**Kick-off: soft finger pneumatic gripper for phone glass**

A contract manufacturer of phones needs a gripper for the robot arms that move back glasses between trays. The printed faces mark easily, so the glass may be held only by its two long edges. Plan on 800 grippers a year.

**The work.** The usual plate is 71 x 138 x 0.7 mm and weighs 17 g, with a camera area raised 0.5 mm. Other plates are 70 to 85 mm wide, and the cell's staff must be able to change over between them. Rated payload is 69 g, with the arm accelerating at 10 m/s². No edge may see more than 5 N.

**Picking up.** Plates lie flat, up to 3 mm out of place sideways. The arm may come down 4 mm too low, and no finger may then press on the tray with more than 2.5 N. Beside each long edge there is 15 mm of free room, up to 50 mm above the tray.

**Arm and air.** The arm's face is ISO 9409-1-50-4-M6. The gripper may reach 200 mm from it and weigh 500 g. The cell's control unit supplies one 6 mm tube at -80 to +80 kPa, and 100 kPa in a fault. It holds all valves and sensors; we want nothing electric on the gripper.

**Duty.** One plate every 4 seconds, two shifts, indoors, clean and dry. Gripping or letting go may take 0.2 s. Soft parts should last three months, and must be changed with hand tools while the gripper stays on the arm.

**Our side.** We are a precision machine shop that also makes rubber goods. We can run one dedicated moulding tool for this product, not several, and two fitters will assemble it at the bench.

The designer's answer:

**Holding a plate by edges 0.7 mm thick**

I start with the grip. At the rated payload and an upward 10 m/s², the plate pulls with 0.069 x 19.8 = 1.4 N. Two edges share that by friction. If I count on 0.5 for dry silicone on glass, each edge needs 1.4 N of squeeze, and the brief allows 5 N. I aim for about 3 N.

The obvious soft finger is a long ribbed one that curls. Its weakness here is leverage: a root torque of 0.06 N m gives only 1 N at the end of a 60 mm finger. A short lip, 21 mm from root to tip, turns the same torque into 0.06 / 0.021 = 2.9 N. So each finger is a hollow silicone body with one stiff lip, and two of them face each other. A notch parts the lip from a heel that stays about 13 mm above the tray, clear of the camera area.

The chamber does the work. Its floor, over the notch, is 1.6 mm thick and the back wall about 2.7 mm. Pressure stretches the thin side more and tips the lip outward; vacuum draws it in. The rubber is hinge and return spring at once. The 0.06 N m at -80 kPa is my estimate and needs a first article. In use the lip swings 14 degrees, or 21 x sin 14° = 5 mm at the tip, at about 45 kPa.

Plain rubber won't carry the force down to the edge. Taking 15 mm of lip, 31 mm wide and 4 mm thick, at 3.5 MPa, 2.9 N bends it by 2.9 x 15³ / (3 x 3.5 x 165) = 5.6 mm, which is the whole stroke. I therefore mould a 1 mm stainless 304 plate into the lip, bent 18 degrees to stay near its middle.

The one moulding tool goes to this finger. It parts below the straight band at the top, a core forms the chamber, and a slide forms the back. Pins and blades hold the plate while silicone is pressed round it, so the lip keeps small holes that reach the steel. All other shaped parts come from bar, plate, sheet or wire without a dedicated tool.

**Hanging rubber on metal**

The finger's neck has an inward rim, 2.5 mm thick. An aluminium plug sits below it and an aluminium cap above, and a brass nut on the plug's M10 x 1 stud draws them together until metal meets metal. That squeezes the rim by 0.6 mm, or 24 per cent, whatever the fitter's hand does. At 100 kPa the air pushes on the 22 x 28 mm plug with 62 N. On a flat plug, by friction alone, I'd expect an aged rim at the low limit of squeeze to blow out near 140 kPa, and an oiled one sooner. So a bead under the rim's inner edge, 1 mm high, hooks behind a step on the plug. To slip off, 2.5 + 1 = 3.5 mm of rubber has to pass a gap of 1.9 mm. At the bead the squeeze of 0.6 mm is 17 per cent. That leaves about (1.3 x 24 + 1 x 17) / (2.5 x 24) = 0.8 of the flat plug's friction, good for some 110 kPa by itself. Friction still helps, so the rim is clamped dry.

An M5 thread comes tight at any heading, yet the lips must lie along the glass. So a brass stem on the plug turns in a brass sleeve above it, sealed by an O-ring, and a two-part steel clamp locks them. Two M2 screws at 0.2 N m give about 500 N each. Half of that total reaches each journal, which holds 500 x 2 x 0.15 x 3.6 mm = 0.5 N m. A grip that lands on one end of the lip asks for 2.9 N x 15.5 mm = 0.045 N m. The clamp's groove also holds a collar on each piece, so a finger can't drop while its heading is being set. The halves are 42CrMo4, because the M2 threads sit in very little metal.

**Landing softly without sticking**

Each finger gets its own spring buffer with 6 mm of stroke. About 71 g moves with it, or 0.7 N. A spring of 0.1 N/mm adds 0.6 N at rest and 1.2 N closed.

A plain bush would be simplest. The grip pushes sideways with 2.9 N at the tip, 95.5 mm below the near end of a 21 mm bearing. The end reactions are 16 and 13 N, and at a friction of 0.15 they drag with 4.4 N, against 1.9 N at most to push the rod back down. It would stick. I buy a size 6 ball spline instead, without seals, since they would drag too. Its hollow shaft also carries the air and keeps the heading. The nut must be rated for 2.9 N x 106 mm = 0.31 N m, and somewhat more for the arm's acceleration.

The shaft is pressed with retaining compound into a stainless hexagonal rod below and an aluminium inlet head above. The head lands on the guide at the bottom of the stroke, and the rod meets a step inside the guide at the top. The rod is weakest at its M5 end, round the 2 mm bore. Bending gives 2.9 x 59 / 6.0 = 29 MPa, and tightening to 1 N m adds about 1000 / 9.5 = 105 MPa. Stainless 303 takes that: with some 40 MPa of twist from the tightening it comes to about 150 MPa, against a yield of at least 190 MPa.

**Width, heading and air**

Threaded holes in a bar would have to stand more than 14 mm apart for these guides, so the width of a centred plate would go in steps of over 28 mm. A slot gives any width. Each guide has two flats in a 12.2 mm slot, a shoulder on top that fixes the lip's height, and one M14 nut below. Stems set from 25 to 43 mm off centre, with lips 5 mm outboard, take plates from 60 to 96 mm. A millimetre scale beside the slot repeats the setting.

An aluminium post joins the bar to the arm flange. It is 75 mm high because the elbows on the inlet heads rise with the buffers: at full stroke they pass 4.8 mm under the heads of the arm screws. Dowels, 17.5 mm apart, keep the bar within about 0.3 degrees of the arm's own dowel at nominal sizes.

A separate tee would need a bracket or hang loose, so I drill the post as the manifold. The 6 mm supply enters it, and two equal 4 mm tubes loop to the swivelling elbows, with slack for stroke and span. From there a passage with a bore of 2 mm at its narrowest leads to each chamber. A chamber holds under 5 cm³; going from +45 to -80 kPa in 0.2 s moves about 31 cm³/s of free air. In that bore this is 10 m/s at room pressure and about 50 m/s near -80 kPa, a seventh of the speed of sound, so it doesn't choke. The supply tube adds its own volume, so its length matters.

**Putting it together**

The plug's nose is wetted with alcohol and pushed through the neck, and the rim's bead is pressed down behind the step all round. It is left to dry before cap, washer and nut go on. The rod is pressed on against the head, so that the spline's balls take no press load. Buffers go into the bar from above, and fingers from below. To reach the arm screws, the guides are slid outward. A worn finger comes off with two M2 screws, and the new one is set parallel on a gauge plate, which isn't drawn yet.

**Check against the brief**

- Held by the long edges alone: met, with the heel about 12 mm above the glass.
- Widths of 70 to 85 mm: met, 60 to 96 mm.
- 69 g at 10 m/s²: to be tested. It needs a friction of 1.4 / 5.8 = 0.24.
- At most 5 N on an edge: 2.9 N estimated, or 3.6 N when the arm pushes the payload sideways, to be tested.
- Plate 3 mm out of place: 5 mm of opening estimated, to be tested.
- Arm 4 mm low, under 2.5 N: to be tested. Weight and spring give 0.7 + 1.0 = 1.7 N, or 2.0 N with half the payload on it, and the air tube's stiffness adds to that.
- 15 mm beside the plate: to be tested. At an estimated 21 degrees of full opening a lip takes 11.5 mm, or 14.5 mm beside a plate that lies 3 mm off.
- Reach of 200 mm: met, 172 mm.
- 500 g: 410 g estimated, to be weighed.
- ISO face, one 6 mm tube, nothing electric, one moulding tool: met, the face with four M6 screws on a 50 mm circle, a 31.5 mm pilot and a 6 mm dowel.
- 0.2 s to grip or let go: to be tested.
- 100 kPa: to be tested, with the rim aged and oiled. How much the step adds to the 110 kPa that I expect of friction alone has to be measured.
- Three months of life: to be tested, at about 0.9 million grips in 65 working days.
- Finger change on the arm: met.
- 800 a year from one tool and two fitters: not shown. Moulding and bench times have to be worked out, for 1600 fingers and the spares.

Three weak spots stay open. A lip standing on the tray drags: at a friction of 1.4, 1.7 N costs 2.4 N of the 2.9 N available. The full squeeze comes back only as the lip leaves the tray and the drag ends. The brief allows that overtravel, so it has to be tested whether the 0.5 N left brings both lips to the glass. If not, the lip needs a more slippery foot, or the buffer less weight and spring. The thin chamber floor is strained most, at both pressure limits, and comes close to the plug when lips close on nothing; I expect that to decide the life. Its strain has to be worked out before release, and if it is too high, the floor's thickness or the swing must change. And oil or soap on the rim takes away its friction and leaves the bead and step to hold the finger. If they let go under pressure, it could fly off, perhaps into someone's face. Before release the hooked rim must be tested aged and oiled with margin over 100 kPa.

design.py (build123d, millimetres) builds the pieces and their assembly, and ends with product, the parts list, where each made piece names the folder of its shop programs. Its other words: bodies: what moves as one, the first standing still; joins: how the copies of a body hold; joints: a tree, each at 0 in the pose drawn; holds_by: the pair that keeps a setting, or hand, or load; loose: taken away before the rest moves; stops: copies that meet at the end of a range; springs: their two ends; cables: drawn only; order: each copy with the way it comes from, and how far; show: about six seconds of the product at work; stands: false if it is held, hung or bolted down; mounted: what a wall, door or bench holds; prop: only held or worked on; hosted: borne by the machine named in part_of; part_of: the larger machine; limbs: a latch, tab or flap that bends as part of its piece; carries: the load of its use; yearly: how many are made in a year; spec: the ratings, loads, sizes and flows of such a product; drives: what moves each axis; tools: tool points with their payload; tolerances: datums, sizes and fits that matter, by piece. Part 1 of 2:

FILE: design.py
"""Soft pneumatic gripper: two single-lip silicone fingers on spring buffers under a slotted bar.

Pressure in a finger's chamber swings its lip outward, vacuum draws it inward. Heights (_Z) count from the lip tips.
"""

from math import atan2, cos, degrees, radians, sin, tan

from build123d import *


# Materials
ALUMINIUM, BRASS, SILICONE = "aluminium 6061-T6", "brass C360", "silicone"
STEEL, STAINLESS, STAINLESS_304 = "alloy steel 42CrMo4", "stainless steel 303", "stainless steel 304"

# Layout
STEM_X = 30.5  # each stem from the middle
SPAN_MIN, SPAN_MAX = 25, 43  # the same, at the ends of the slots
STROKE = 6  # buffer
LIP_RANGE = [-30, 21]  # degrees at -80 and +80 kPa, with nothing between the lips
LIP_SWING = 14  # degrees each way in use: 5 mm at the tip, at about 45 kPa
HEX_TURNS = (30, 0)  # left, right: where nut, stem and sleeve come tight
CLAMP_TURNS = (0, 8)
ROD_TURN = 10

# Finger: x points from the heel to the back of the lip
CAP_L, CAP_W, CAP_R = 27, 32, 3.5
FINGER_TOP_Z, BAND_Z = 32, 27  # the mould parts under the band
HEEL_R = 3.4
# Plans of the body: z, heel, back, half width, radius at the back
SHOULDER_ROWS = [(BAND_Z, -13.4, 13.4, 15.9, 3.4), (26, -13.4, 13.4, 15.9, 3.4), (24, -12.9, 13.3, 15.6, 3.4)]
SHRINK = 0.025  # of the silicone; the mould is cut larger by it
SEAM = 0.2  # the band's edges, at the cap and at the parting line
BODY_ROWS = [
    SHOULDER_ROWS[-1],
    (21, -12.6, 13.1, 15.5, 3.3),
    (18, -12.4, 12.7, 15.5, 3.1),
    (15, -12.2, 11.9, 15.5, 2.8),
    (12, -12.1, 10.8, 15.5, 2.4),
    (9, -12.0, 9.8, 15.5, 2.0),
    (6, -12.0, 9.2, 15.5, 1.7),
    (3, -12.0, 9.0, 15.5, 1.5),
    (0, -12.0, 9.0, 15.5, 1.5),
]
GRIP_X = 5  # gripping face from the stem's axis
# Side line of the notch, up the lip and down the roof: x, z, share of the heel's arch
NOTCH_LINE = [
    (GRIP_X, -1, 0), (GRIP_X, 3, 0), (5.4, 8, 0), (6.3, 11, 0), (7.1, 14, 0), (7.3, 17, 0), (6.5, 19.2, 0),
    (4.6, 19.9, 0), (2.5, 19.1, 0.2), (-2, 16.6, 0.6), (-6, 14.1, 1), (-9.2, 13.1, 1), (-11.7, 14.4, 1), (-13.2, 17.5, 1),
]
HEEL_ARCH = [(-16.5, 2), (-11, 0), (-5.5, 0.7), (0, 1), (5.5, 0.7), (11, 0), (16.5, 2)]  # y, rise
NOTCH_EDGE_R = 1.2
LIP_ROOT = (8.5, 21)  # x, z of the line that the lip bends about
DASH_Z, DASH_H, DASHES = 8.2, 0.6, [(-9, 5), (0, 6), (9, 5)]  # y, length: left by the blades that hold the skeleton
DOT_D, PIN_DOTS, REST_DOT = 1.1, [(-8, 3.5), (0, 3.5), (8, 3.5)], (4.5, 7)  # y, z: left by three pins that enter it, and one it rests on
MARK_DEPTH = 6  # from the skeleton out through the lip
PROP_Z = 12.4  # left in the notch by a pin that bears on the front of the skeleton's upper leg
FOOT_X, FOOT_YS, FOOT_T, FOOT_W, FOOT_H = 6.7, (-10, 10), 1, 1.5, 2.5  # left under the tip by two stops in front of its lower edge
CHAMBER_HEEL, CHAMBER_BACK, CHAMBER_W = -10, 10.5, 27.5
CHAMBER_HEEL_R, CHAMBER_BACK_R, CHAMBER_SIDE_R = 1.5, 2, 1
ROOT_CENTRE, ROOT_R = (4.6, 17.2), 2.7  # the arch of the notch
THIN_WALL, ROOF_SLOPE = 1.6, 25  # roof of the notch, at its arch
GROOVE_Z, GROOVE_R = 27.5, 2  # takes the plug's rib
RIM_W, RIM_T, RIM_SQUEEZE, RIM_LEAD = 2.5, 2.5, 0.6, 0.4  # clamped dry between the plug's rib and the cap
HOOK_H, STEP_W, BEAD_PLAY = 1, 1.3, 0.2  # a bead under the rim's inner edge hooks behind a step along the edge of the plug's rib

# Lip skeleton: primed, so that the silicone bonds to it
SKELETON_L, SKELETON_T, SKELETON_R, SKELETON_X = 26, 1, 1.5, 6.9
LOWER_LEG, UPPER_LEG = 7.5, 9.5  # the upper leg ends 3 mm under the chamber
KNEE_Z, KNEE_R, KNEE_ANGLE = 9, 1, 18  # keeps it in the middle of the lip
KEY_D, KEY_YS, KEY_AT = 2, (-11, -4, 4, 11), 4.8  # the rubber keys through these holes
PIN_HOLE, PIN_LEAD = DOT_D + 0.3, 0.2  # for the mould's pins
PIN_HOLES = [(y / (1 - SHRINK), z / (1 - SHRINK)) for y, z in PIN_DOTS]  # steel does not shrink: they have the pins' pitch in the mould

# Air path: M5 ports and a 2 mm bore
PORT_D, PORT_PITCH, PORT_CORE = 5, 0.8, 4.2
AIR_D = 2
STUB_L, STUB_RUNOUT, STUB_LEAD = 6.3, 1.2, 0.6  # male M5 ends, full size up to the shoulder, tightened to 1 N m
STEM_STUB_L = 9  # longer, for the aluminium of the plug
THROAT_D, THROAT_DEPTH = 5.2, 2  # clears the run-out of such an end
CORD, SEAL_DEPTH = 1, 0.8  # O-ring cord; a face seal is squeezed by a fifth
FACE_RING_D, RECESS_D = 5, 7.4
BREAK = 0.3  # lead-ins and broken edges
PLAY = 0.05  # running fits
PRESS = 0.02  # a hole for a pressed m6 pin or shaft is reamed so much under size

# Plug, cap and lock nut
PLUG_Z = 26.5
RIB_L, RIB_W, RIB_R = 22, 28, 4
NOSE = RIM_W + BREAK  # the rib's tapered underside starts inside the finger's neck and opens it
RIB_T = FINGER_TOP_Z - RIM_T + RIM_SQUEEZE - PLUG_Z
BOSS_L, BOSS_W, BOSS_R = 15, 21, 3  # leaves the squeezed rim room to bulge
CAP_T, CAP_CHAMFER = 2.5, 1
CAP_POCKET, CAP_PLAY, CAP_HOLE = 0.8, 0.2, 10.3
BOSS_TOP = FINGER_TOP_Z + CAP_POCKET - PLUG_Z
STUD_D, STUD_PITCH, STUD_RELIEF_D, STUD_RELIEF_W, STUD_LEAD = 10, 1, 8.6, 1.6, 0.4
STEM_Z = 38
PLUG_H = STEM_Z - PLUG_Z
WASHER_Z = FINGER_TOP_Z + CAP_T
WASHER_D, WASHER_BORE, WASHER_T = 15, 10.1, 0.3
NUT_Z = WASHER_Z + WASHER_T
NUT_AF, NUT_CORNERS, NUT_H = 14, 15.5, 3

# Swivel: stem, sleeve and clamp
HEX_AF, HEX_CORNERS, HEX_H = 9, 9.9, 6.9
SWIVEL_Z, ROD_Z = 48.5, 59
SWIVEL_L = SWIVEL_Z - STEM_Z  # stem and sleeve are equally long
NECK_D, COLLAR_D, COLLAR_H, COLLAR_BREAK = 7.2, 8.2, 1.5, 0.15
SOCKET_D, SOCKET_DEPTH, SPIGOT_L = 5.5, 4.3, 3.8
MOUTH_D, MOUTH_L = 6.3, 1.1  # 20 degree lead-in, which starts outside the O-ring
GLAND_D, GLAND_W, GLAND_AT = 4, 1.3, 1.3  # groove of the spigot's O-ring
CLAMP_L, CLAMP_W, CLAMP_H, CLAMP_FLAT, CLAMP_R, CLAMP_SLIT = 18.4, 10, 7, 14.6, 1, 0.3
CLAMP_GROOVE_D, CLAMP_GROOVE_W = 8.4, 3.2
CLAMP_SCREW_Y, CLAMP_SEAT_X = 6.9, 3.2
CLAMP_SCREW_D, CLAMP_SCREW_L, CLAMP_HOLE, CLAMP_COUNTERBORE = 2, 8, 2.3, 4.2  # tightened to 0.2 N m

# Buffer: the rod hangs on a hollow ball spline, which takes the moment of the grip and keeps the heading
ROD_AF, ROD_CORNERS, ROD_L = 8, 9.5, 20  # its chamfers run out at that diameter
SPRING_D, SPRING_WIRE, SPRING_COILS, SPRING_FITTED, SPRING_FREE = 7.3, 0.45, 11, 15, 21  # 0.6 N preload, 1.2 N closed
SPRING_Z = ROD_Z + ROD_L
SPLINE_D, SPLINE_L, SPLINE_END_D, SPLINE_END_L = 6, 38, 5, 7  # size 6 shaft between its stepped ends
SPLINE_NUT_D, SPLINE_NUT_L, KEYWAY_L, KEYWAY_W, KEYWAY_DEPTH = 12, 21, 8, 2.5, 1.2
BALL_D, BALL_CIRCLE = 1.6, 6.8  # two rows
SEAT_D, SEAT_L, SEAT_CORE, SEAT_DRILLED, SEAT_BREAK = SPLINE_END_D - PRESS, 7.3, 4.8, 8, 0.2  # for the shaft's ends
HEAD_Z = SPRING_Z + SPLINE_L
HEAD_AF, HEAD_CORNERS, HEAD_FACE_D, HEAD_CHAMFER, HEAD_L = 14, 16.4, 13.8, 0.7, 14
GUIDE_Z, GUIDE_BODY_D = 76, 20
GUIDE_L = HEAD_Z - GUIDE_Z
GUIDE_D, GUIDE_PITCH, GUIDE_FLATS, GUIDE_RELIEF_D, GUIDE_RELIEF_W, GUIDE_LEAD = 14, 1, 12, 12.6, 1.6, 0.7
ROD_ROOM_D, SPRING_ROOM_D, WEB_HOLE, WEB_T = 9.8, 7.7, 6.4, 1.5
ROD_STOP = SPRING_Z + STROKE - GUIDE_Z  # heights in the guide
CEILING = SPRING_Z + SPRING_FITTED - GUIDE_Z
SPLINE_NUT_AT = CEILING + WEB_T
SET_SCREW_AT = SPLINE_NUT_AT + SPLINE_NUT_L / 2
SET_SCREW_D, SET_SCREW_PITCH, SET_SCREW_L = 2.5, 0.45, 5  # stands in the nut's keyway
THIN_NUT_AF, THIN_NUT_T = 19, 4

# Bracket: slotted bar, manifold post and arm flange
BAR_Z, BAR_L, BAR_W, BAR_T, BAR_R = 84, 110, 26, 6, 6
SLOT_L, SLOT_W, SLOT_R = SPAN_MAX - SPAN_MIN + GUIDE_D, GUIDE_FLATS + 0.2, 3
SLOT_X = (SPAN_MIN + SPAN_MAX) / 2
TICK_Y, TICK_L, LONG_TICK_L, LONG_TICK_EVERY, TICK_DEPTH = -GUIDE_BODY_D / 2, 1.3, 2.3, 5, 0.15  # millimetre scale of the span
INDEX_L = 5  # the line on the guide that the scale is read by
POST_L, POST_W, POST_H = 22, 16, 75
POST_Z = BAR_Z + BAR_T
SHOULDER_AT = POST_Z - GUIDE_Z  # the guide stands on the bar with it, which sets the height of the lip
POST_SCREWS, POST_DOWELS = [(-7, -4), (7, 4)], [(-7.5, 4.5), (7.5, -4.5)]  # x, y, at each end of the post
POST_SCREW_D, POST_SCREW_L, POST_HOLE, POST_CORE, POST_THREAD, POST_DRILLED = 4, 12, 4.5, 3.3, 8, 11
POST_DOWEL_D, POST_DOWEL_L, POST_DOWEL_CORE = 3, 10, 2.8  # pressed into bar and flange
POST_DOWEL_OUT = POST_DOWEL_L - BAR_T
LOCATOR_D, LOCATOR_DEPTH, LOCATOR_DRILLED = 3.03, 4.5, 5.5  # the post's hole for the first of them
LOCATOR_SLOT_L, LOCATOR_SLOT_W = 4, 3.06  # and its slot for the second, which takes it at the lower limit too
OUTLET_AT, INLET_AT, PORT_THREAD, PORT_DRILLED = 14, 33, 5.5, 9  # up the post, and into it
GALLERY_THREAD, GALLERY_SCREW_L, GALLERY_HEAD_ROOM = 10, 8, 9
GALLERY_THROAT = 2.5  # clears the run-out under the head of the ISO 4762 screw, which is tightened to 1 N m
FLANGE_Z = POST_Z + POST_H
FLANGE_D, FLANGE_T, PILOT_D, PILOT_H = 63, 7, 31.49, 3  # ISO 9409-1-50-4-M6, pilot 31.5 g7 for the arm's H7 recess
FLANGE_CIRCLE, FLANGE_HOLE, DOWEL_D, DOWEL_L = 50, 6.6, 6, 12  # ISO 9409-1-50-4-M6
ARM_SCREW_D, ARM_SCREW_L = 6, 14
FLANGE_COUNTERBORE, FLANGE_SEAT, EDGE = 8, 5.5, 0.5

# Push-in fittings and tubes
OUTLET_AF, OUTLET_H, OUTLET_COLLAR, OUTLET_INSERT = 10, 14.5, 2.2, 15
INLET_AF, INLET_H, INLET_COLLAR, INLET_INSERT = 12, 16.5, 2.5, 17
FITTING_THREAD, FITTING_HEX_H, ORIFICE_D = 4, 4, 2.5
SUPPLY_D, TUBE_D, TUBE_LOOP = 6, 4, 56
ELBOW_AF, ELBOW_D, ELBOW_AXIS, ELBOW_REACH, ELBOW_COLLAR, ELBOW_INSERT = 8, 10.5, 12, 18.5, 2.2, 15
ELBOW_FLOAT = 0.1  # end play of the swivelling body, which rests on its stud
ELBOW_Z = HEAD_Z + HEAD_L

# The work: a phone's back glass
GLASS_W, GLASS_L, GLASS_T, GLASS_R, GLASS_Y = 2 * (STEM_X + GRIP_X), 138, 0.7, 9, -4
GLASS_AWAY = 95
ISLAND_AT, ISLAND_W, ISLAND_R, ISLAND_H = (16, -49), 33, 8, 0.5
GLASS_HOLES = [(7.5, -41, 13), (21, -54, 13), (21, -39, 6), (5, -57, 4)]  # x, y, diameter

UP = (Align.CENTER, Align.CENTER, Align.MIN)
DOWN = (Align.CENTER, Align.CENTER, Align.MAX)


def section(*points):
    """Half the section of a round piece, from (diameter, z) corners."""
    with BuildSketch(Plane.XZ) as sketch:
        with BuildLine():
            Polyline(*[(d / 2, z) for d, z in points], close=True)
        make_face()
    return sketch.sketch


def hexagon(across_flats, z=0):
    with BuildSketch(Plane.XY.offset(z)) as sketch:
        RegularPolygon(across_flats / 2, 6, major_radius=False)
    return sketch.sketch


def stub(length):
    """Corners of a male M5 end, from its tip up to the shoulder at z = 0."""
    return [(PORT_D - 2 * STUB_LEAD, -length), (PORT_D, STUB_LEAD - length), (PORT_D, 0)]


def port_mouth(z):
    """Corners of the O-ring's recess and of the throat over an M5 port, from the face at z downward."""
    return [(RECESS_D, z), (RECESS_D, z - SEAL_DEPTH), (THROAT_D, z - SEAL_DEPTH), (THROAT_D, z - THROAT_DEPTH)]


def port(z):
    """Half the section of an M5 port, from the face at z down to z = 0."""
    return section((0, z), *port_mouth(z), (PORT_D, z - THROAT_DEPTH), (PORT_D, 0), (0, 0))


def shaft_seat(z, way):
    """Half the section of the reamed seat for an end of the spline shaft, from the face at z inward."""
    corners = [(0, 0), (SEAT_D + 2 * SEAT_BREAK, 0), (SEAT_D, SEAT_BREAK), (SEAT_D, SEAT_L), (SEAT_CORE, SEAT_L), (SEAT_CORE, SEAT_DRILLED), (0, SEAT_DRILLED)]
    return section(*[(d, z + way * depth) for d, depth in corners])


def tick(face, length):
    """An engraved line along y of the plane face, from its origin, with conical ends."""
    with BuildPart() as line:
        with BuildSketch(face) as half:
            Polygon((0, -TICK_DEPTH), (TICK_DEPTH, 0), (TICK_DEPTH, length), (0, length + TICK_DEPTH), align=None)
        revolve(axis=Axis(face.origin, face.y_dir))
    return line.part


def body_plan(z, heel, back, half_width, back_radius):
    with BuildSketch(Plane.XY.offset(z)) as sketch:
        with Locations(((heel + back) / 2, 0)):
            Rectangle(back - heel, 2 * half_width)
        fillet(sketch.vertices().group_by(Axis.X)[-1], back_radius)
        fillet(sketch.vertices().group_by(Axis.X)[0], HEEL_R)
    return sketch.sketch


def notch_side(y, rise):
    line = [(x, z + share * rise) for x, z, share in NOTCH_LINE]
    with BuildSketch(Plane.XZ.offset(-y)) as sketch:
        with BuildLine():
            Spline(*line, tangents=((0, 1), (-0.4, 1)))
            Polyline(line[-1], (-CAP_L, line[-1][1]), (-CAP_L, line[0][1]), line[0])
        make_face()
    return sketch.sketch


def finger_skin():
    """The outside of the finger: band, shoulder, and the body that the notch parts into lip and heel."""
    shoulder = [body_plan(*row) for row in SHOULDER_ROWS]
    plans = [body_plan(*row) for row in BODY_ROWS]
    sides = [notch_side(*row) for row in HEEL_ARCH]
    with BuildPart() as band:
        with BuildSketch(Plane.XY.offset(BAND_Z)):
            RectangleRounded(CAP_L, CAP_W, CAP_R)
        extrude(amount=FINGER_TOP_Z - BAND_Z)
        chamfer(band.edges().filter_by(Plane.XY), SEAM)
    with BuildPart() as skin:
        loft(plans)
        loft(sides, mode=Mode.SUBTRACT)
        notch = skin.faces().sort_by(SortBy.AREA)[-1]
        fillet(notch.edges().filter_by(lambda edge: edge.bounding_box().max.Z > 1), NOTCH_EDGE_R)
        loft(shoulder, ruled=True)
        chamfer(skin.faces().sort_by(Axis.Z)[-1].edges(), SEAM / 2)
        add(band.part)
    return skin.part


def finger_chamber():
    """The room in the finger: neck, groove for the plug's rib, and the chamber, whose thin floor is the roof of the notch."""
    slope, arch = radians(ROOF_SLOPE), ROOT_R + THIN_WALL
    root = Vector(ROOT_CENTRE)
    crown, roof_top = root + Vector(0, arch), root + Vector(-sin(slope), cos(slope)) * arch
    roof_foot = Vector(CHAMBER_HEEL, roof_top.Y - (roof_top.X - CHAMBER_HEEL) * tan(slope))
    with BuildPart() as room:
        with BuildSketch(Plane.XZ) as side:
            with BuildLine():
                Polyline(crown, (CHAMBER_BACK, crown.Y), (CHAMBER_BACK, GROOVE_Z), (CHAMBER_HEEL, GROOVE_Z), roof_foot, roof_top)
                RadiusArc(roof_top, crown, arch)
            make_face()
            fillet(side.vertices().sort_by(Axis.Y)[0], CHAMBER_HEEL_R)
            fillet(side.vertices().group_by(Axis.X)[-1].sort_by(Axis.Y)[0], CHAMBER_BACK_R)
        extrude(amount=CHAMBER_W / 2, both=True)
        fillet(room.faces().filter_by(Plane.XZ).edges().filter_by(lambda edge: edge.center().Z < GROOVE_Z - 1), CHAMBER_SIDE_R)
        with BuildSketch(Plane.XY.offset(GROOVE_Z)):
            RectangleRounded(RIB_L, RIB_W, GROOVE_R)
        extrude(amount=FINGER_TOP_Z - RIM_T - GROOVE_Z)
        bead_at = STEP_W + BEAD_PLAY
        with BuildSketch(Plane.XY.offset(FINGER_TOP_Z - RIM_T)):  # leaves the bead under the rim
            RectangleRounded(RIB_L - 2 * bead_at, RIB_W - 2 * bead_at, RIB_R - bead_at)
        extrude(amount=-HOOK_H, mode=Mode.SUBTRACT)
        with BuildSketch(Plane.XY.offset(FINGER_TOP_Z - RIM_T - HOOK_H)):
            RectangleRounded(RIB_L - 2 * RIM_W, RIB_W - 2 * RIM_W, RIB_R - RIM_W)
        extrude(amount=HOOK_H + RIM_T - RIM_LEAD)
        extrude(room.faces().sort_by(Axis.Z)[-1], RIM_LEAD, taper=-45)
    return room.part


def skeleton_leg(place, length):
    """One leg of the skeleton with its key holes, from the knee outward."""
    with BuildSketch(Plane(place)) as sketch:
        Rectangle(SKELETON_L, length, align=(Align.CENTER, Align.MIN))
        fillet(sketch.vertices().group_by(Axis.Y)[-1], SKELETON_R)
        with Locations(*[(y, KEY_AT) for y in KEY_YS]):
            Circle(KEY_D / 2, mode=Mode.SUBTRACT)
    return sketch.sketch


def make_lip_skeleton():
    """Its x, y and z are the finger's y, z and x."""
    outer = KNEE_R + SKELETON_T
    with BuildPart() as plate:
        extrude(skeleton_leg(Location((0, KNEE_Z, 0), (0, 0, 180)), LOWER_LEG), SKELETON_T)
        revolve(plate.faces().sort_by(Axis.Y)[-1], Axis((0, KNEE_Z, outer), (1, 0, 0)), KNEE_ANGLE)
        extrude(skeleton_leg(Location((0, KNEE_Z, outer), (KNEE_ANGLE, 0, 0)) * Pos(Z=-outer), UPPER_LEG), SKELETON_T)
        with Locations(*PIN_HOLES):
            Hole(PIN_HOLE / 2)
    return plate.part


def back_blades():
    """Three blades and a pin, which the skeleton's back rests on in the mould."""
    with BuildPart() as blades:
        with BuildSketch(Plane.YZ.offset(SKELETON_X + SKELETON_T)):
            for y, length in DASHES:
                with Locations((y, DASH_Z)):
                    SlotOverall(length, DASH_H)
            with Locations(REST_DOT):
                Circle(DOT_D / 2)
        extrude(amount=MARK_DEPTH)
    return blades.part


def back_pins():
    """The pins that the skeleton hangs on in the mould, with a lead-in at their tips."""
    with BuildPart() as pins:
        with BuildSketch(Plane.YZ.offset(SKELETON_X)):
            with Locations(*PIN_DOTS):
                Circle(DOT_D / 2)
        extrude(amount=SKELETON_T + MARK_DEPTH)
        chamfer(pins.edges().group_by(Axis.X)[0], PIN_LEAD)
    return pins.part


def front_prop():
    """The pin that comes in under the heel and keeps the skeleton against those blades; it ends on the upper leg."""
    middle = SKELETON_X + SKELETON_T / 2 + (PROP_Z - KNEE_Z) * tan(radians(KNEE_ANGLE))
    with BuildPart() as prop:
        with BuildSketch(Plane.YZ.offset(middle)):
            with Locations((0, PROP_Z)):
                Circle(DOT_D / 2)
        extrude(amount=-MARK_DEPTH)
    return prop.part


def foot_stops():
    """Stops in the floor of the mould, in front of the skeleton's lower edge."""
    with BuildPart() as stops:
        with Locations(*[(FOOT_X - FOOT_T / 2, y, 0) for y in FOOT_YS]):
            Box(FOOT_T, FOOT_W, FOOT_H, align=UP)
    return stops.part


def make_finger():
    skin, chamber, plate = finger_skin(), finger_chamber(), make_lip_skeleton()
    holders = [back_blades(), back_pins(), front_prop(), foot_stops()]
    with BuildPart() as finger:
        add(skin)
        add(chamber, mode=Mode.SUBTRACT)
        with Locations(Plane.YZ.offset(SKELETON_X)):
            add(plate, mode=Mode.SUBTRACT)
        add(holders, mode=Mode.SUBTRACT)
    return finger.part


def make_plug():
    with BuildPart() as plug:
        with BuildSketch():
            RectangleRounded(RIB_L, RIB_W, RIB_R)
        extrude(amount=RIB_T)
        chamfer(plug.faces().sort_by(Axis.Z)[0].edges(), NOSE)
        with BuildSketch(Plane.XY.offset(RIB_T)):  # leaves the step that the rim's bead hooks behind
            RectangleRounded(RIB_L - 2 * STEP_W, RIB_W - 2 * STEP_W, RIB_R - STEP_W)
        extrude(amount=-HOOK_H, mode=Mode.SUBTRACT)
        chamfer(plug.faces().sort_by(Axis.Z)[-1].edges(), BREAK)
        with BuildSketch(Plane.XY.offset(RIB_T - HOOK_H)):
            RectangleRounded(BOSS_L, BOSS_W, BOSS_R)
        extrude(amount=BOSS_TOP - RIB_T + HOOK_H)
        chamfer(plug.faces().sort_by(Axis.Z)[-1].edges(), BREAK)
        relief_top = BOSS_TOP + STUD_RELIEF_W
        revolve(
            section((0, BOSS_TOP), (STUD_RELIEF_D, BOSS_TOP), (STUD_RELIEF_D, relief_top), (STUD_D, relief_top),
                    (STUD_D, PLUG_H - STUD_LEAD), (STUD_D - 2 * STUD_LEAD, PLUG_H), (0, PLUG_H)),
            Axis.Z,
        )
        revolve(port(PLUG_H), Axis.Z, mode=Mode.SUBTRACT)
    return plug.part


def make_cap():
    with BuildPart() as cap:
        with BuildSketch():
            RectangleRounded(CAP_L, CAP_W, CAP_R)
        extrude(amount=CAP_T)
        chamfer(cap.faces().sort_by(Axis.Z)[-1].edges(), CAP_CHAMFER)
        with BuildSketch():  # clocks the cap on the plug
            RectangleRounded(BOSS_L + CAP_PLAY, BOSS_W + CAP_PLAY, BOSS_R)
        extrude(amount=CAP_POCKET, mode=Mode.SUBTRACT)
        chamfer(cap.faces().sort_by(Axis.Z)[0].inner_wires()[0].edges(), BREAK)
        with Locations(Plane.YX.offset(-CAP_POCKET)):
            CounterSinkHole(CAP_HOLE / 2, CAP_HOLE / 2 + BREAK, counter_sink_angle=90)
    return cap.part


def make_lock_nut():
    with BuildPart() as nut:
        revolve(
            section((STUD_D, BREAK), (STUD_D + 2 * BREAK, 0), (NUT_CORNERS - 2 * BREAK, 0), (NUT_CORNERS, BREAK),
                    (NUT_CORNERS, NUT_H - BREAK), (NUT_CORNERS - 2 * BREAK, NUT_H), (STUD_D, NUT_H)),
            Axis.Z,
        )
        extrude(hexagon(NUT_AF), NUT_H, mode=Mode.INTERSECT)
    return nut.part


def swivel_half(z, way):
    """Corners of hexagon, neck and collar, from the threaded end at z to the swivel's face."""
    corners = [
        (HEX_CORNERS - 3 * BREAK, 0), (HEX_CORNERS, BREAK), (HEX_CORNERS, HEX_H - BREAK), (HEX_CORNERS - 2 * BREAK, HEX_H),
        (NECK_D, HEX_H), (NECK_D, SWIVEL_L - COLLAR_H), (COLLAR_D, SWIVEL_L - COLLAR_H),
        (COLLAR_D, SWIVEL_L - COLLAR_BREAK), (COLLAR_D - 2 * COLLAR_BREAK, SWIVEL_L),
    ]
    return [(d, z + way * along) for d, along in corners]


def make_swivel_stem():
    spigot, gland, tip = SOCKET_D - PLAY, SWIVEL_L + GLAND_AT, SWIVEL_L + SPIGOT_L
    with BuildPart() as stem:
        revolve(
            section((0, -STEM_STUB_L), *stub(STEM_STUB_L), *swivel_half(0, 1), (spigot, SWIVEL_L),
                    (spigot, gland), (GLAND_D, gland), (GLAND_D, gland + GLAND_W), (spigot, gland + GLAND_W),
                    (spigot, tip - BREAK), (spigot - 2 * BREAK, tip), (0, tip)),
            Axis.Z,
        )
        extrude(hexagon(HEX_AF), tip, both=True, mode=Mode.INTERSECT)
        Hole(AIR_D / 2)
    return stem.part


def make_sleeve():
    with BuildPart() as sleeve:
        revolve(
            section((0, SWIVEL_L), *swivel_half(SWIVEL_L, -1), (MOUTH_D, 0), (SOCKET_D, MOUTH_L),
                    (SOCKET_D, SOCKET_DEPTH), (0, SOCKET_DEPTH)),
            Axis.Z,
        )
        extrude(hexagon(HEX_AF), SWIVEL_L, mode=Mode.INTERSECT)
        revolve(port(SWIVEL_L), Axis.Z, mode=Mode.SUBTRACT)
    return sleeve.part


def clamp_outline():
    """One half of the clamp from above, with its half of the bore."""
    with BuildSketch() as sketch:
        with BuildLine():
            corner = Vector(CLAMP_W / 2, CLAMP_FLAT / 2)
            ThreePointArc(corner, (0, CLAMP_L / 2), (-corner.X, corner.Y))
            Line((-corner.X, corner.Y), -corner)
            ThreePointArc(-corner, (0, -CLAMP_L / 2), (corner.X, -corner.Y))
            Line((corner.X, -corner.Y), corner)
        make_face()
        fillet(sketch.vertices(), CLAMP_R)
        Circle(NECK_D / 2, mode=Mode.SUBTRACT)
        split(bisect_by=Plane.YZ.offset(CLAMP_SLIT / 2))
    return sketch.sketch


def make_clamp_half():
    with BuildPart() as half:
        extrude(clamp_outline(), CLAMP_H / 2, both=True)
        Cylinder(CLAMP_GROOVE_D / 2, CLAMP_GROOVE_W, mode=Mode.SUBTRACT)  # holds both collars
        with Locations(Plane.YZ.offset(CLAMP_W / 2)):
            with Locations((CLAMP_SCREW_Y, 0)):
                CounterBoreHole(CLAMP_HOLE / 2, CLAMP_COUNTERBORE / 2, CLAMP_W / 2 - CLAMP_SEAT_X)
            with Locations((-CLAMP_SCREW_Y, 0)):
                Hole(CLAMP_SCREW_D / 2)
    return half.part


def make_rod():
    with BuildPart() as rod:
        revolve(
            section((0, -STUB_L), *stub(STUB_L), (ROD_AF + BREAK, 0), (ROD_CORNERS, BREAK), (ROD_CORNERS, ROD_L - BREAK),
                    (ROD_CORNERS - 2 * BREAK, ROD_L), (0, ROD_L)),
            Axis.Z,
        )
        extrude(hexagon(ROD_AF), ROD_L, both=True, mode=Mode.INTERSECT)
        revolve(shaft_seat(ROD_L, -1), Axis.Z, mode=Mode.SUBTRACT)
        Hole(AIR_D / 2)
    return rod.part


def make_guide():
    relief = SHOULDER_AT - GUIDE_RELIEF_W
    front = Plane.XZ.offset(GUIDE_BODY_D / 2)
    index = tick(front.shift_origin(front.origin + Vector(0, 0, SHOULDER_AT)), INDEX_L)
    with BuildPart() as guide:
        revolve(
            section((ROD_ROOM_D + 2 * BREAK, 0), (GUIDE_D - 2 * GUIDE_LEAD, 0), (GUIDE_D, GUIDE_LEAD), (GUIDE_D, relief), (GUIDE_RELIEF_D, relief),
                    (GUIDE_RELIEF_D, SHOULDER_AT), (GUIDE_BODY_D - 2 * BREAK, SHOULDER_AT), (GUIDE_BODY_D, SHOULDER_AT + BREAK),
                    (GUIDE_BODY_D, GUIDE_L - EDGE), (GUIDE_BODY_D - 2 * EDGE, GUIDE_L), (SPLINE_NUT_D + 2 * BREAK, GUIDE_L),
                    (SPLINE_NUT_D, GUIDE_L - BREAK), (SPLINE_NUT_D, SPLINE_NUT_AT), (WEB_HOLE, SPLINE_NUT_AT), (WEB_HOLE, CEILING),
                    (SPRING_ROOM_D, CEILING), (SPRING_ROOM_D, ROD_STOP), (ROD_ROOM_D, ROD_STOP), (ROD_ROOM_D, BREAK)),
            Axis.Z,
        )
        with Locations(*[(0, way * (GUIDE_FLATS + GUIDE_D) / 2, SHOULDER_AT) for way in (-1, 1)]):
            Box(GUIDE_D, GUIDE_D, SHOULDER_AT, align=DOWN, mode=Mode.SUBTRACT)  # flats that key it in the slot
        with Locations(front):
            with Locations((0, SET_SCREW_AT)):
                Hole(SET_SCREW_D / 2, GUIDE_BODY_D / 2)
        add(index, mode=Mode.SUBTRACT)
    return guide.part


def make_buffer_spring():
    with BuildPart() as spring:
        Cylinder(SPRING_D / 2, SPRING_FITTED, align=UP)
        Hole(SPRING_D / 2 - SPRING_WIRE)
    return spring.part


def make_inlet_head():
    with BuildPart() as head:
        revolve(
            section((0, 0), (HEAD_FACE_D, 0), (HEAD_CORNERS, HEAD_CHAMFER), (HEAD_CORNERS, HEAD_L - HEAD_CHAMFER), (HEAD_FACE_D, HEAD_L), (0, HEAD_L)),
            Axis.Z,
        )
        extrude(hexagon(HEAD_AF), HEAD_L, mode=Mode.INTERSECT)
        revolve(shaft_seat(0, 1), Axis.Z, mode=Mode.SUBTRACT)
        with Locations((0, 0, HEAD_L)):
            CounterBoreHole(PORT_CORE / 2, RECESS_D / 2, SEAL_DEPTH)
            Cylinder(PORT_D / 2, PORT_THREAD, align=DOWN, mode=Mode.SUBTRACT)
    return head.part


def make_bar():
    ticks = [
        tick(Plane((way * x, TICK_Y, BAR_T), x_dir=(-1, 0, 0)), TICK_L if x % LONG_TICK_EVERY else LONG_TICK_L)
        for way in (-1, 1) for x in range(SPAN_MIN, SPAN_MAX + 1)
    ]
    with BuildPart() as bar:
        with BuildSketch():
            RectangleRounded(BAR_L, BAR_W, BAR_R)
            with GridLocations(2 * SLOT_X, 0, 2, 1):
                RectangleRounded(SLOT_L, SLOT_W, SLOT_R, mode=Mode.SUBTRACT)
        extrude(amount=BAR_T)
        chamfer(bar.edges().group_by(Axis.Z)[0] + bar.edges().group_by(Axis.Z)[-1], BREAK)
        Hole(GALLERY_HEAD_ROOM / 2)
        with Locations(*POST_SCREWS):
            Hole(POST_HOLE / 2)
        with Locations(*[(x, y, BAR_T) for x, y in POST_DOWELS]):
            CounterSinkHole((POST_DOWEL_D - PRESS) / 2, POST_DOWEL_D / 2 + BREAK, counter_sink_angle=90)
        add(ticks, mode=Mode.SUBTRACT)
    return bar.part


def locator_slot(z=0):
    """The slot for the second dowel, which points at the first."""
    x, y = POST_DOWELS[1]
    with BuildSketch(Plane.XY.offset(z)) as sketch:
        with Locations((x, y)):
            SlotOverall(LOCATOR_SLOT_L, LOCATOR_SLOT_W, rotation=degrees(atan2(y, x)))
    return sketch.sketch


def make_manifold_post():
    with BuildPart() as post:
        Box(POST_L, POST_W, POST_H, align=UP)
        for z, way in ((0, -1), (POST_H, 1)):
            with Locations(*[Plane((x, y, z), z_dir=(0, 0, way)) for x, y in POST_SCREWS]):
                Cylinder(POST_SCREW_D / 2, POST_THREAD, align=DOWN, mode=Mode.SUBTRACT)
                Cylinder(POST_CORE / 2, POST_DRILLED, align=DOWN, mode=Mode.SUBTRACT)
            with Locations(Plane((*POST_DOWELS[0], z), z_dir=(0, 0, way))):
                CounterSinkHole(LOCATOR_D / 2, LOCATOR_D / 2 + BREAK, LOCATOR_DEPTH, counter_sink_angle=90)
                Cylinder(POST_DOWEL_CORE / 2, LOCATOR_DRILLED, align=DOWN, mode=Mode.SUBTRACT)
            extrude(locator_slot(z), -way * LOCATOR_DEPTH, mode=Mode.SUBTRACT)
            chamfer(post.edges(Select.LAST).filter_by_position(Axis.Z, z, z), BREAK)
        Cylinder(PORT_CORE / 2, INLET_AT, align=UP, mode=Mode.SUBTRACT)  # the gallery, closed by a screw on an O-ring
        Cylinder(PORT_D / 2, GALLERY_THREAD, align=UP, mode=Mode.SUBTRACT)
        Cylinder(THROAT_D / 2, GALLERY_THROAT, align=UP, mode=Mode.SUBTRACT)
        Cylinder(RECESS_D / 2, SEAL_DEPTH, align=UP, mode=Mode.SUBTRACT)
        for way, z in ((-1, OUTLET_AT), (1, OUTLET_AT), (1, INLET_AT)):
            with Locations(Plane((0, way * POST_W / 2, z), z_dir=(0, way, 0))):
                Cylinder(PORT_CORE / 2, PORT_DRILLED, align=DOWN, mode=Mode.SUBTRACT)
                Cylinder(PORT_D / 2, PORT_THREAD, align=DOWN, mode=Mode.SUBTRACT)
                Cylinder(RECESS_D / 2, SEAL_DEPTH, align=DOWN, mode=Mode.SUBTRACT)
    return post.part


def make_arm_flange():
    top = FLANGE_T + PILOT_H
    with BuildPart() as flange:
        revolve(
            section((0, 0), (FLANGE_D - 2 * EDGE, 0), (FLANGE_D, EDGE), (FLANGE_D, FLANGE_T - EDGE), (FLANGE_D - 2 * EDGE, FLANGE_T),
                    (PILOT_D, FLANGE_T), (PILOT_D, top - EDGE), (PILOT_D - 2 * EDGE, top), (0, top)),
            Axis.Z,
        )
        with PolarLocations(FLANGE_CIRCLE / 2, 4, start_angle=45):
            Hole(FLANGE_HOLE / 2)
        with Locations((FLANGE_CIRCLE / 2, 0, FLANGE_T)):
            CounterSinkHole((DOWEL_D - PRESS) / 2, DOWEL_D / 2 + BREAK, counter_sink_angle=90)
        with Locations(*[(x, y, top) for x, y in POST_SCREWS]):
            CounterBoreHole(POST_HOLE / 2, FLANGE_COUNTERBORE / 2, top - FLANGE_SEAT)
        with Locations(*[Plane((x, y, 0), z_dir=(0, 0, -1)) for x, y in POST_DOWELS]):
            CounterSinkHole((POST_DOWEL_D - PRESS) / 2, POST_DOWEL_D / 2 + BREAK, counter_sink_angle=90)
    return flange.part


# Bought pieces


def cap_screw(d, length, head, key):
    """ISO 4762."""
    with BuildPart() as screw:
        Cylinder(head / 2, d, align=UP)
        chamfer(screw.edges().sort_by(Axis.Z)[-1], 0.1 * d)
        Cylinder(d / 2, length, align=DOWN)
        chamfer(screw.edges().sort_by(Axis.Z)[0], 0.12 * d)
        extrude(hexagon(key, d), -0.55 * d, mode=Mode.SUBTRACT)
    return screw.part


def make_clamp_screw():
    return cap_screw(CLAMP_SCREW_D, CLAMP_SCREW_L, 3.8, 1.5)


def make_post_screw():
    return cap_screw(POST_SCREW_D, POST_SCREW_L, 7, 3)


def make_arm_screw():
    return cap_screw(ARM_SCREW_D, ARM_SCREW_L, 10, 5)


def make_gallery_screw():
    return cap_screw(PORT_D, GALLERY_SCREW_L, 8.5, 4)


def make_set_screw():
    """ISO 4026."""
    with BuildPart() as screw:
        Cylinder(SET_SCREW_D / 2, SET_SCREW_L, align=DOWN)
        chamfer(screw.edges().sort_by(Axis.Z)[0], 0.12 * SET_SCREW_D)
        extrude(hexagon(1.3), -1.5, mode=Mode.SUBTRACT)
    return screw.part


def dowel_pin(d, length):
    """ISO 2338, m6."""
    with BuildPart() as dowel:
        Cylinder(d / 2, length, align=UP)
        chamfer(dowel.edges().filter_by(GeomType.CIRCLE), 0.1 * d)
    return dowel.part


def make_dowel():
    return dowel_pin(DOWEL_D, DOWEL_L)


def make_post_dowel():
    return dowel_pin(POST_DOWEL_D, POST_DOWEL_L)


def make_washer():
    with BuildPart() as washer:
        Cylinder(WASHER_D / 2, WASHER_T, align=UP)
        fillet(washer.edges().sort_by(Axis.Z)[-1], WASHER_T / 2)
        Hole(WASHER_BORE / 2)
    return washer.part


def make_spline_shaft():
    with BuildPart() as shaft:
        with Locations((0, 0, -SPLINE_END_L)):
            Cylinder(SPLINE_END_D / 2, SPLINE_L + 2 * SPLINE_END_L, align=UP)
        chamfer(shaft.edges().filter_by(GeomType.CIRCLE), EDGE)
        Cylinder(SPLINE_D / 2, SPLINE_L, align=UP)
        with GridLocations(BALL_CIRCLE, 0, 2, 1):
            Cylinder(BALL_D / 2, SPLINE_L, align=UP, mode=Mode.SUBTRACT)
        Hole(AIR_D / 2)
    return shaft.part


def make_spline_nut():
    with BuildPart() as nut:
        Cylinder(SPLINE_NUT_D / 2, SPLINE_NUT_L, align=UP)
        chamfer(nut.edges().filter_by(GeomType.CIRCLE), BREAK)
        Hole(SPLINE_D / 2 + PLAY)
        with GridLocations(BALL_CIRCLE, 0, 2, 1):
            Cylinder(BALL_D / 2 - 0.01, SPLINE_NUT_L, align=UP)
        with BuildSketch(Plane.XZ.offset(SPLINE_NUT_D / 2)):
            with Locations((0, SPLINE_NUT_L / 2)):
                SlotOverall(KEYWAY_L, KEYWAY_W, rotation=90)
        extrude(amount=-KEYWAY_DEPTH, mode=Mode.SUBTRACT)
    return nut.part


def o_ring(bore):
    with BuildPart() as ring:
        Torus((bore + CORD) / 2, CORD / 2)
    return ring.part


def make_face_seal():
    return o_ring(FACE_RING_D)


def make_radial_seal():
    return o_ring(GLAND_D)


def make_guide_nut():
    face, corners = THIN_NUT_AF - 0.4, THIN_NUT_AF + 3
    with BuildPart() as nut:
        revolve(section((GUIDE_D, 0), (corners, 0), (corners, THIN_NUT_T - 0.9), (face, THIN_NUT_T), (GUIDE_D, THIN_NUT_T)), Axis.Z)
        extrude(hexagon(THIN_NUT_AF), THIN_NUT_T, mode=Mode.INTERSECT)
    return nut.part


def fitting_body(tube, across_flats, height, socket):
    with BuildPart() as body:
        Cylinder(across_flats / 2 - 0.1, height, align=UP)
        chamfer(body.faces().sort_by(Axis.Z)[-1].edges(), 0.6)
        extrude(hexagon(across_flats), FITTING_HEX_H)
        Cylinder(PORT_D / 2, FITTING_THREAD, align=DOWN)
        chamfer(body.faces().sort_by(Axis.Z)[0].edges(), EDGE)
        Hole(ORIFICE_D / 2)
        with Locations((0, 0, height)):
            Cylinder(tube / 2 + 0.1, socket, align=DOWN, mode=Mode.SUBTRACT)  # the tube stops here
            Cylinder(tube / 2 + 1, 6, align=DOWN, mode=Mode.SUBTRACT)  # room for the collar's sleeve
    return body.part


def release_collar(tube, height, mouth):
    with BuildPart() as collar:
        with Locations(mouth.offset(height)):
            Cylinder(tube / 2 + 0.95, height + 4.5, align=DOWN)
            Cylinder(tube / 2 + 2, height - 1.1, align=DOWN)
            chamfer(collar.faces().sort_by(Axis(mouth.origin, mouth.z_dir))[-1].edges(), BREAK)
            Hole(tube / 2 + 0.1)
    return collar.part


def make_outlet_fitting():
    return fitting_body(TUBE_D, OUTLET_AF, OUTLET_H, OUTLET_INSERT - OUTLET_COLLAR)


def make_outlet_collar():
    return release_collar(TUBE_D, OUTLET_COLLAR, Plane.XY.offset(OUTLET_H))


def make_inlet_fitting():
    return fitting_body(SUPPLY_D, INLET_AF, INLET_H, INLET_INSERT - INLET_COLLAR)


def make_inlet_collar():
    return release_collar(SUPPLY_D, INLET_COLLAR, Plane.XY.offset(INLET_H))


def make_elbow_stud():
    with BuildPart() as stud:
        extrude(hexagon(ELBOW_AF), FITTING_HEX_H)
        Cylinder(PORT_D / 2, FITTING_THREAD, align=DOWN)
        chamfer(stud.faces().sort_by(Axis.Z)[0].edges(), EDGE)
        Cylinder(ORIFICE_D / 2 + 1, FITTING_HEX_H + 4, align=UP)  # the body swivels on this
        Hole(ORIFICE_D / 2)
    return stud.part


def make_elbow_body():
    mouth = ELBOW_REACH - ELBOW_COLLAR
    with BuildPart() as body:
        with Locations((0, 0, ELBOW_AXIS)):
            Cylinder(ELBOW_D / 2, ELBOW_AXIS - FITTING_HEX_H - ELBOW_FLOAT, align=DOWN)
        with Locations(Location((0, 0, ELBOW_AXIS), (0, 90, 0))):
            Cylinder(ELBOW_D / 2, mouth, align=UP)
            Sphere(ELBOW_D / 2)
        chamfer(body.faces().sort_by(Axis.X)[-1].edges(), 0.6)
        with Locations((0, 0, FITTING_HEX_H)):
            Cylinder(ORIFICE_D / 2 + 1.05, 4.1, align=UP, mode=Mode.SUBTRACT)
            Cylinder(ORIFICE_D / 2, ELBOW_AXIS - FITTING_HEX_H, align=UP, mode=Mode.SUBTRACT)
        with Locations(Location((mouth, 0, ELBOW_AXIS), (0, 90, 0))):
            Cylinder(ORIFICE_D / 2, mouth, align=DOWN, mode=Mode.SUBTRACT)
            Cylinder(TUBE_D / 2 + 0.1, ELBOW_INSERT - ELBOW_COLLAR, align=DOWN, mode=Mode.SUBTRACT)  # the tube stops here
            Cylinder(TUBE_D / 2 + 1, 6, align=DOWN, mode=Mode.SUBTRACT)  # room for the collar's sleeve
    return body.part


def make_elbow_collar():
    return release_collar(TUBE_D, ELBOW_COLLAR, Plane((ELBOW_REACH - ELBOW_COLLAR, 0, ELBOW_AXIS), z_dir=(1, 0, 0)))


def make_phone_glass():
    with BuildPart() as glass:
        with BuildSketch():
            RectangleRounded(GLASS_W, GLASS_L, GLASS_R)
        extrude(amount=GLASS_T)
        with BuildSketch(Plane.XY.offset(GLASS_T)):
            with Locations(ISLAND_AT):
                RectangleRounded(ISLAND_W, ISLAND_W, ISLAND_R)
        extrude(amount=ISLAND_H, taper=60)
        for x, y, d in GLASS_HOLES:
            with Locations((x, y)):
                Hole(d / 2)
    return glass.part

if __name__ == "__main__":
    modules = [Location((-STEM_X, 0, 0), (0, 0, 180)), Location((STEM_X, 0, 0))]
    screwed = [module * Rot(Z=turn) for module, turn in zip(modules, HEX_TURNS)]
    halves = [module * Location((0, 0, SWIVEL_Z), (0, 0, turn + side)) for module, turn in zip(modules, CLAMP_TURNS) for side in (0, 180)]
    elbows = [module * Location((0, 0, ELBOW_Z), (0, 0, 90)) for module in modules]
    outlets = [Location((0, way * POST_W / 2, POST_Z + OUTLET_AT), (-way * 90, 0, 0)) for way in (-1, 1)]
    inlet = Location((0, POST_W / 2, POST_Z + INLET_AT), (-90, 0, 0))
    gallery = Location((0, 0, POST_Z), (180, 0, 0))
    post_screws = [Location((x, y, z), (turn, 0, 0)) for z, turn in ((BAR_Z, 180), (FLANGE_Z + FLANGE_SEAT, 0)) for x, y in POST_SCREWS]
    post_dowels = [Location((x, y, z)) for z in (BAR_Z, FLANGE_Z - POST_DOWEL_OUT) for x, y in POST_DOWELS]
    guides = [Location((way * STEM_X, 0, GUIDE_Z)) for way in (-1, 1)]
    set_screw = Location((0, KEYWAY_DEPTH - SPLINE_NUT_D / 2 - SET_SCREW_L, SET_SCREW_AT), (90, 0, 0))
    arm_screws = [Rot(Z=45 + 90 * k) * Location((FLANGE_CIRCLE / 2, 0, FLANGE_Z), (180, 0, 0)) for k in range(4)]
    ports = [module * Pos(Z=z) for z in (STEM_Z, ROD_Z, ELBOW_Z) for module in modules] + outlets + [inlet, gallery]
    finger = make_finger()

    assembly = Compound(children=[
        Location((0, 0, FLANGE_Z)) * make_arm_flange(),  # Arm flange-1
        Location((FLANGE_CIRCLE / 2, 0, FLANGE_Z)) * make_dowel(),  # Dowel-1
        *[place * make_arm_screw() for place in arm_screws],  # Arm screw
        Location((0, 0, POST_Z)) * make_manifold_post(),  # Manifold post-1
        gallery * make_gallery_screw(),  # Gallery screw-1
        Location((0, 0, BAR_Z)) * make_bar(),  # Bar-1
        *[place * make_post_screw() for place in post_screws],  # Post screw
        *[place * make_post_dowel() for place in post_dowels],  # Post dowel
        inlet * make_inlet_fitting(),  # Inlet fitting-1
        inlet * make_inlet_collar(),  # Inlet collar-1
        *[place * make_outlet_fitting() for place in outlets],  # Outlet fitting
        *[place * make_outlet_collar() for place in outlets],  # Outlet collar
        *[place * make_guide() for place in guides],  # Guide
        *[place * Location((0, 0, BAR_Z), (180, 0, 0)) * make_guide_nut() for place in modules],  # Guide nut
        *[place * Pos(Z=SPLINE_NUT_AT) * make_spline_nut() for place in guides],  # Spline nut
        *[place * set_screw * make_set_screw() for place in guides],  # Set screw
        *[place * Pos(Z=SPRING_Z) * make_spline_shaft() for place in modules],  # Spline shaft
        *[place * Pos(Z=SPRING_Z) * make_buffer_spring() for place in modules],  # Buffer spring
        *[place * Location((0, 0, ROD_Z), (0, 0, ROD_TURN)) * make_rod() for place in modules],  # Rod
        *[place * Pos(Z=HEAD_Z) * make_inlet_head() for place in modules],  # Inlet head
        *[place * make_elbow_stud() for place in elbows],  # Elbow stud
        *[place * Pos(Z=-ELBOW_FLOAT) * make_elbow_body() for place in elbows],  # Elbow body
        *[place * Pos(Z=-ELBOW_FLOAT) * make_elbow_collar() for place in elbows],  # Elbow collar
        *[place * Pos(Z=SWIVEL_Z) * make_sleeve() for place in screwed],  # Sleeve
        *[place * make_clamp_half() for place in halves],  # Clamp half
        *[place * Location((CLAMP_SEAT_X, CLAMP_SCREW_Y, 0), (0, 90, 0)) * make_clamp_screw() for place in halves],  # Clamp screw
        *[place * Pos(Z=STEM_Z) * make_swivel_stem() for place in screwed],  # Swivel stem
        *[place * Pos(Z=SWIVEL_Z + GLAND_AT + GLAND_W / 2) * make_radial_seal() for place in modules],  # Radial seal
        *[place * Pos(Z=-SEAL_DEPTH / 2) * make_face_seal() for place in ports],  # Face seal
        *[place * Pos(Z=NUT_Z) * make_lock_nut() for place in screwed],  # Lock nut
        *[place * Pos(Z=WASHER_Z) * make_washer() for place in modules],  # Washer
        *[place * Pos(Z=FINGER_TOP_Z) * make_cap() for place in modules],  # Cap
        *[place * Pos(Z=PLUG_Z) * make_plug() for place in modules],  # Plug
        *[place * finger for place in modules],  # Finger
        *[place * Plane.YZ.offset(SKELETON_X).location * make_lip_skeleton() for place in modules],  # Lip skeleton
        Location((0, GLASS_Y, 0)) * make_phone_glass(),  # Phone glass-1
    ])


def thread(male, d, pitch, start, end):
    return {"male": male, "d": d, "pitch": pitch, "from": [0, 0, start], "to": [0, 0, end]}


def made(folder, material, finish, *threads):
    return {"folder": folder, "material": material, "finish": finish, **({"threads": list(threads)} if threads else {})}


def fit(d, z, band, x=0, y=0, **more):
    """A band on the round face of diameter d, about the upright axis through x, y."""
    return {"at": [x, y, z], "d": d, "size": band, **more}


def held(*features, **more):
    return {"general": FINE, "features": list(features), **more}


FINE = "ISO 2768-fK"
NECK_MIDDLE = (COLLAR_H + SWIVEL_L - HEX_H) / 2  # from the swivel's face
SPLINE = f"hollow ball spline {SPLINE_D}, bore {AIR_D}, {SPLINE_L + 2 * SPLINE_END_L} long, ends stepped to {SPLINE_END_D} m6, keyed nut {SPLINE_NUT_D} x {SPLINE_NUT_L}, no seals"
OUTLET = "push-in pneumatic fitting M5, 4 mm tube, straight, 10 bar"
INLET = "push-in pneumatic fitting M5, 6 mm tube, straight, 10 bar"
ELBOW = "push-in elbow M5, 4 mm tube, swivelling, 10 bar"
FITTING_THREADS = [thread(True, PORT_D, PORT_PITCH, 0, -FITTING_THREAD)]
STEM_THREAD, ROD_THREAD = (thread(True, PORT_D, PORT_PITCH, -STUB_RUNOUT, -length) for length in (STEM_STUB_L, STUB_L))
SIDES = [("left", 1, -1), ("right", 2, 1)]  # name, number of its copies, way along x
ABOVE, BELOW, FRONT = [0, 0, 1], [0, 0, -1], [0, -1, 0]
ELBOW_AXIS_Z, OUTLET_Z = ELBOW_Z + ELBOW_AXIS - ELBOW_FLOAT, POST_Z + OUTLET_AT
OUTLET_Y = POST_W / 2 + OUTLET_H + OUTLET_COLLAR
INLET_Y, INLET_Z = POST_W / 2 + INLET_H + INLET_COLLAR, POST_Z + INLET_AT
LIP_TORQUE = 0.06


def put(copies, way=None, travel=None):
    step = {"put": [copies] if isinstance(copies, str) else copies}
    return {**step, "from": way, "travel": travel} if way else step


def finger_steps(side, n):
    return {"group": f"{side} finger", "steps": [
        put(f"Lip skeleton-{n}"),
        put(f"Finger-{n}", ABOVE, 25),
        put(f"Plug-{n}", ABOVE, 10),  # its nose, wetted with alcohol, opens the neck; it is pushed through and drawn back, and the rim closes over the rib with its bead behind the step
        put(f"Cap-{n}", ABOVE, 10),
        put(f"Washer-{n}", ABOVE, 10),
        put(f"Lock nut-{n}", ABOVE, 10),
        put(f"Face seal-{n}", ABOVE, 5),
        put(f"Swivel stem-{n}", ABOVE, 12),
        put(f"Radial seal-{n}", ABOVE, 5),
    ]}


def buffer_steps(side, n):
    return {"group": f"{side} buffer", "steps": [
        put(f"Guide-{n}"),
        put([f"Spline nut-{n}", f"Spline shaft-{n}"], ABOVE, 50),
        put(f"Set screw-{n}", FRONT, 8),
        put(f"Inlet head-{n}", ABOVE, 10),
        put(f"Buffer spring-{n}", BELOW, 25),
        put(f"Rod-{n}", BELOW, 10),
        put(f"Face seal-{n + 2}", BELOW, 10),
        put(f"Sleeve-{n}", BELOW, 10),
    ]}


def module_steps(side, n, way):
    turn = radians(CLAMP_TURNS[n - 1])
    outward = [way * cos(turn), way * sin(turn), 0]
    inward = [-v for v in outward]
    return [
        put(f"@{side} buffer", ABOVE, 45),
        put(f"Guide nut-{n}", BELOW, 40),
        put(f"Face seal-{n + 4}", ABOVE, 5),
        put([f"Elbow stud-{n}", f"Elbow body-{n}", f"Elbow collar-{n}"], ABOVE, 6),
        put(f"@{side} finger", BELOW, 10),
        put(f"Clamp half-{2 * n - 1}", outward, 10),
        put(f"Clamp half-{2 * n}", inward, 10),
        put(f"Clamp screw-{2 * n - 1}", outward, 12),
        put(f"Clamp screw-{2 * n}", inward, 12),
    ]


product = {
    "name": "Soft finger pneumatic gripper",
    "yearly": 800,
    "part_of": "robot arm",
    "stands": False,
    "mounted": ["Arm flange-1", *[f"Arm screw-{k}" for k in (1, 2, 3, 4)]],
    "pieces": {
        "Finger": made("finger", SILICONE, "#262c3d rubber"),  # an anti-static grade of 60 Shore A, post-cured
        "Lip skeleton": made("lip_skeleton", STAINLESS_304, "stainless steel"),
        "Plug": made("plug", ALUMINIUM, "anodised aluminium", thread(True, STUD_D, STUD_PITCH, BOSS_TOP + STUD_RELIEF_W, PLUG_H), thread(False, PORT_D, PORT_PITCH, PLUG_H - THROAT_DEPTH, 0)),
        "Cap": made("cap", ALUMINIUM, "#1f2a55 anodised aluminium"),
        "Lock nut": made("lock_nut", BRASS, "chrome", thread(False, STUD_D, STUD_PITCH, 0, NUT_H)),
        "Swivel stem": made("swivel_stem", BRASS, "chrome", STEM_THREAD),
        "Sleeve": made("sleeve", BRASS, "chrome", thread(False, PORT_D, PORT_PITCH, SWIVEL_L - THROAT_DEPTH, SOCKET_DEPTH)),
        "Clamp half": made("clamp_half", STEEL, "chrome"),  # from bar that is sold tempered to 30 HRC
        "Rod": made("rod", STAINLESS, "stainless steel", ROD_THREAD),
        "Guide": made("guide", ALUMINIUM, "anodised aluminium", thread(True, GUIDE_D, GUIDE_PITCH, 0, SHOULDER_AT - GUIDE_RELIEF_W)),
        "Buffer spring": made("buffer_spring", STAINLESS_304, "stainless steel"),
        "Inlet head": made("inlet_head", ALUMINIUM, "anodised aluminium", thread(False, PORT_D, PORT_PITCH, HEAD_L - PORT_THREAD, HEAD_L)),
        "Bar": made("bar", ALUMINIUM, "anodised aluminium"),
        "Manifold post": made("manifold_post", ALUMINIUM, "anodised aluminium"),
        "Arm flange": made("arm_flange", ALUMINIUM, "anodised aluminium"),
        "Clamp screw": {"bought": f"ISO4762 M{CLAMP_SCREW_D}x{CLAMP_SCREW_L}", "finish": "stainless steel"},
        "Post screw": {"bought": f"ISO4762 M{POST_SCREW_D}x{POST_SCREW_L}", "finish": "stainless steel"},
        "Arm screw": {"bought": f"ISO4762 M{ARM_SCREW_D}x{ARM_SCREW_L}", "finish": "stainless steel", "hosted": True},
        "Gallery screw": {"bought": f"ISO4762 M{PORT_D}x{GALLERY_SCREW_L}", "finish": "stainless steel"},
        "Set screw": {"bought": f"ISO4026 M{SET_SCREW_D}x{SET_SCREW_L}", "finish": "stainless steel"},
        "Dowel": {"bought": f"ISO2338 {DOWEL_D}x{DOWEL_L}"},
        "Post dowel": {"bought": f"ISO2338 {POST_DOWEL_D}x{POST_DOWEL_L}"},
        "Washer": {"bought": f"shim washer {STUD_D} x {WASHER_D} x {WASHER_T}, stainless", "material": "stainless steel", "finish": "stainless steel", "grams": 0.23},
        "Spline nut": {"bought": SPLINE, "material": "bearing steel", "finish": "ground steel", "grams": 9},
        "Spline shaft": {"bought": SPLINE, "material": "bearing steel", "finish": "ground steel", "grams": 8.9},
        "Face seal": {"bought": f"ORING {FACE_RING_D}x{CORD}", "material": "rubber NBR"},
        "Radial seal": {"bought": f"ORING {GLAND_D}x{CORD}", "material": "rubber NBR"},
        "Guide nut": {"bought": "thin mounting nut M14x1, hexagon 19, 4 thick, brass", "material": "brass", "finish": "nickel", "grams": 5.2,
                      "threads": [thread(False, GUIDE_D, GUIDE_PITCH, 0, THIN_NUT_T)]},
        "Inlet fitting": {"bought": INLET, "material": "brass", "finish": "nickel", "grams": 10.8, "threads": FITTING_THREADS},
        "Inlet collar": {"bought": INLET, "material": "pom", "finish": "blue plastic", "grams": 0.26},
        "Outlet fitting": {"bought": OUTLET, "material": "brass", "finish": "nickel", "grams": 7.6, "threads": FITTING_THREADS},
        "Outlet collar": {"bought": OUTLET, "material": "pom", "finish": "blue plastic", "grams": 0.14},
        "Elbow stud": {"bought": ELBOW, "material": "brass", "finish": "nickel", "grams": 2.5, "threads": FITTING_THREADS},
        "Elbow body": {"bought": ELBOW, "material": "pbt", "finish": "black plastic", "grams": 2.6},
        "Elbow collar": {"bought": ELBOW, "material": "pom", "finish": "blue plastic", "grams": 0.14},
        "Phone glass": {"bought": "phone back glass 71 x 138 x 0.7", "material": "glass", "finish": "#4f94e8 plastic", "grams": 17, "prop": True},
    },
    "bodies": {
        "bracket": ["Arm flange-1"],
        **{f"{side} guide": [f"{piece}-{n}" for piece in ("Guide", "Guide nut", "Spline nut", "Set screw", "Buffer spring")] for side, n, _ in SIDES},
        **{f"{side} rod": [
            *[f"{piece}-{n}" for piece in ("Rod", "Spline shaft", "Inlet head", "Elbow stud", "Elbow body", "Elbow collar", "Sleeve")],
            f"Face seal-{n + 2}", f"Face seal-{n + 4}", *[f"{piece}-{k}" for piece in ("Clamp half", "Clamp screw") for k in (2 * n - 1, 2 * n)],
        ] for side, n, _ in SIDES},
        **{f"{side} finger": [f"{piece}-{n}" for piece in ("Swivel stem", "Radial seal", "Face seal", "Lock nut", "Washer", "Cap", "Plug", "Finger", "Lip skeleton")] for side, n, _ in SIDES},
        "glass": ["Phone glass-1"],
    },
    "joins": [
        ["Dowel-1", "Arm flange-1", "press"],
        *[[f"Post dowel-{k}", seat, "press"] for k, seat in enumerate(("Bar-1", "Bar-1", "Arm flange-1", "Arm flange-1"), 1)],
        *[[f"Spline shaft-{n}", f"{seat}-{n}", "press"] for n in (1, 2) for seat in ("Rod", "Inlet head")],
        *[[f"Finger-{n}", f"Lip skeleton-{n}", "overmould"] for n in (1, 2)],
        *[[f"Clamp half-{k}", f"Sleeve-{(k + 1) // 2}", "clamp"] for k in (1, 2, 3, 4)],
    ],
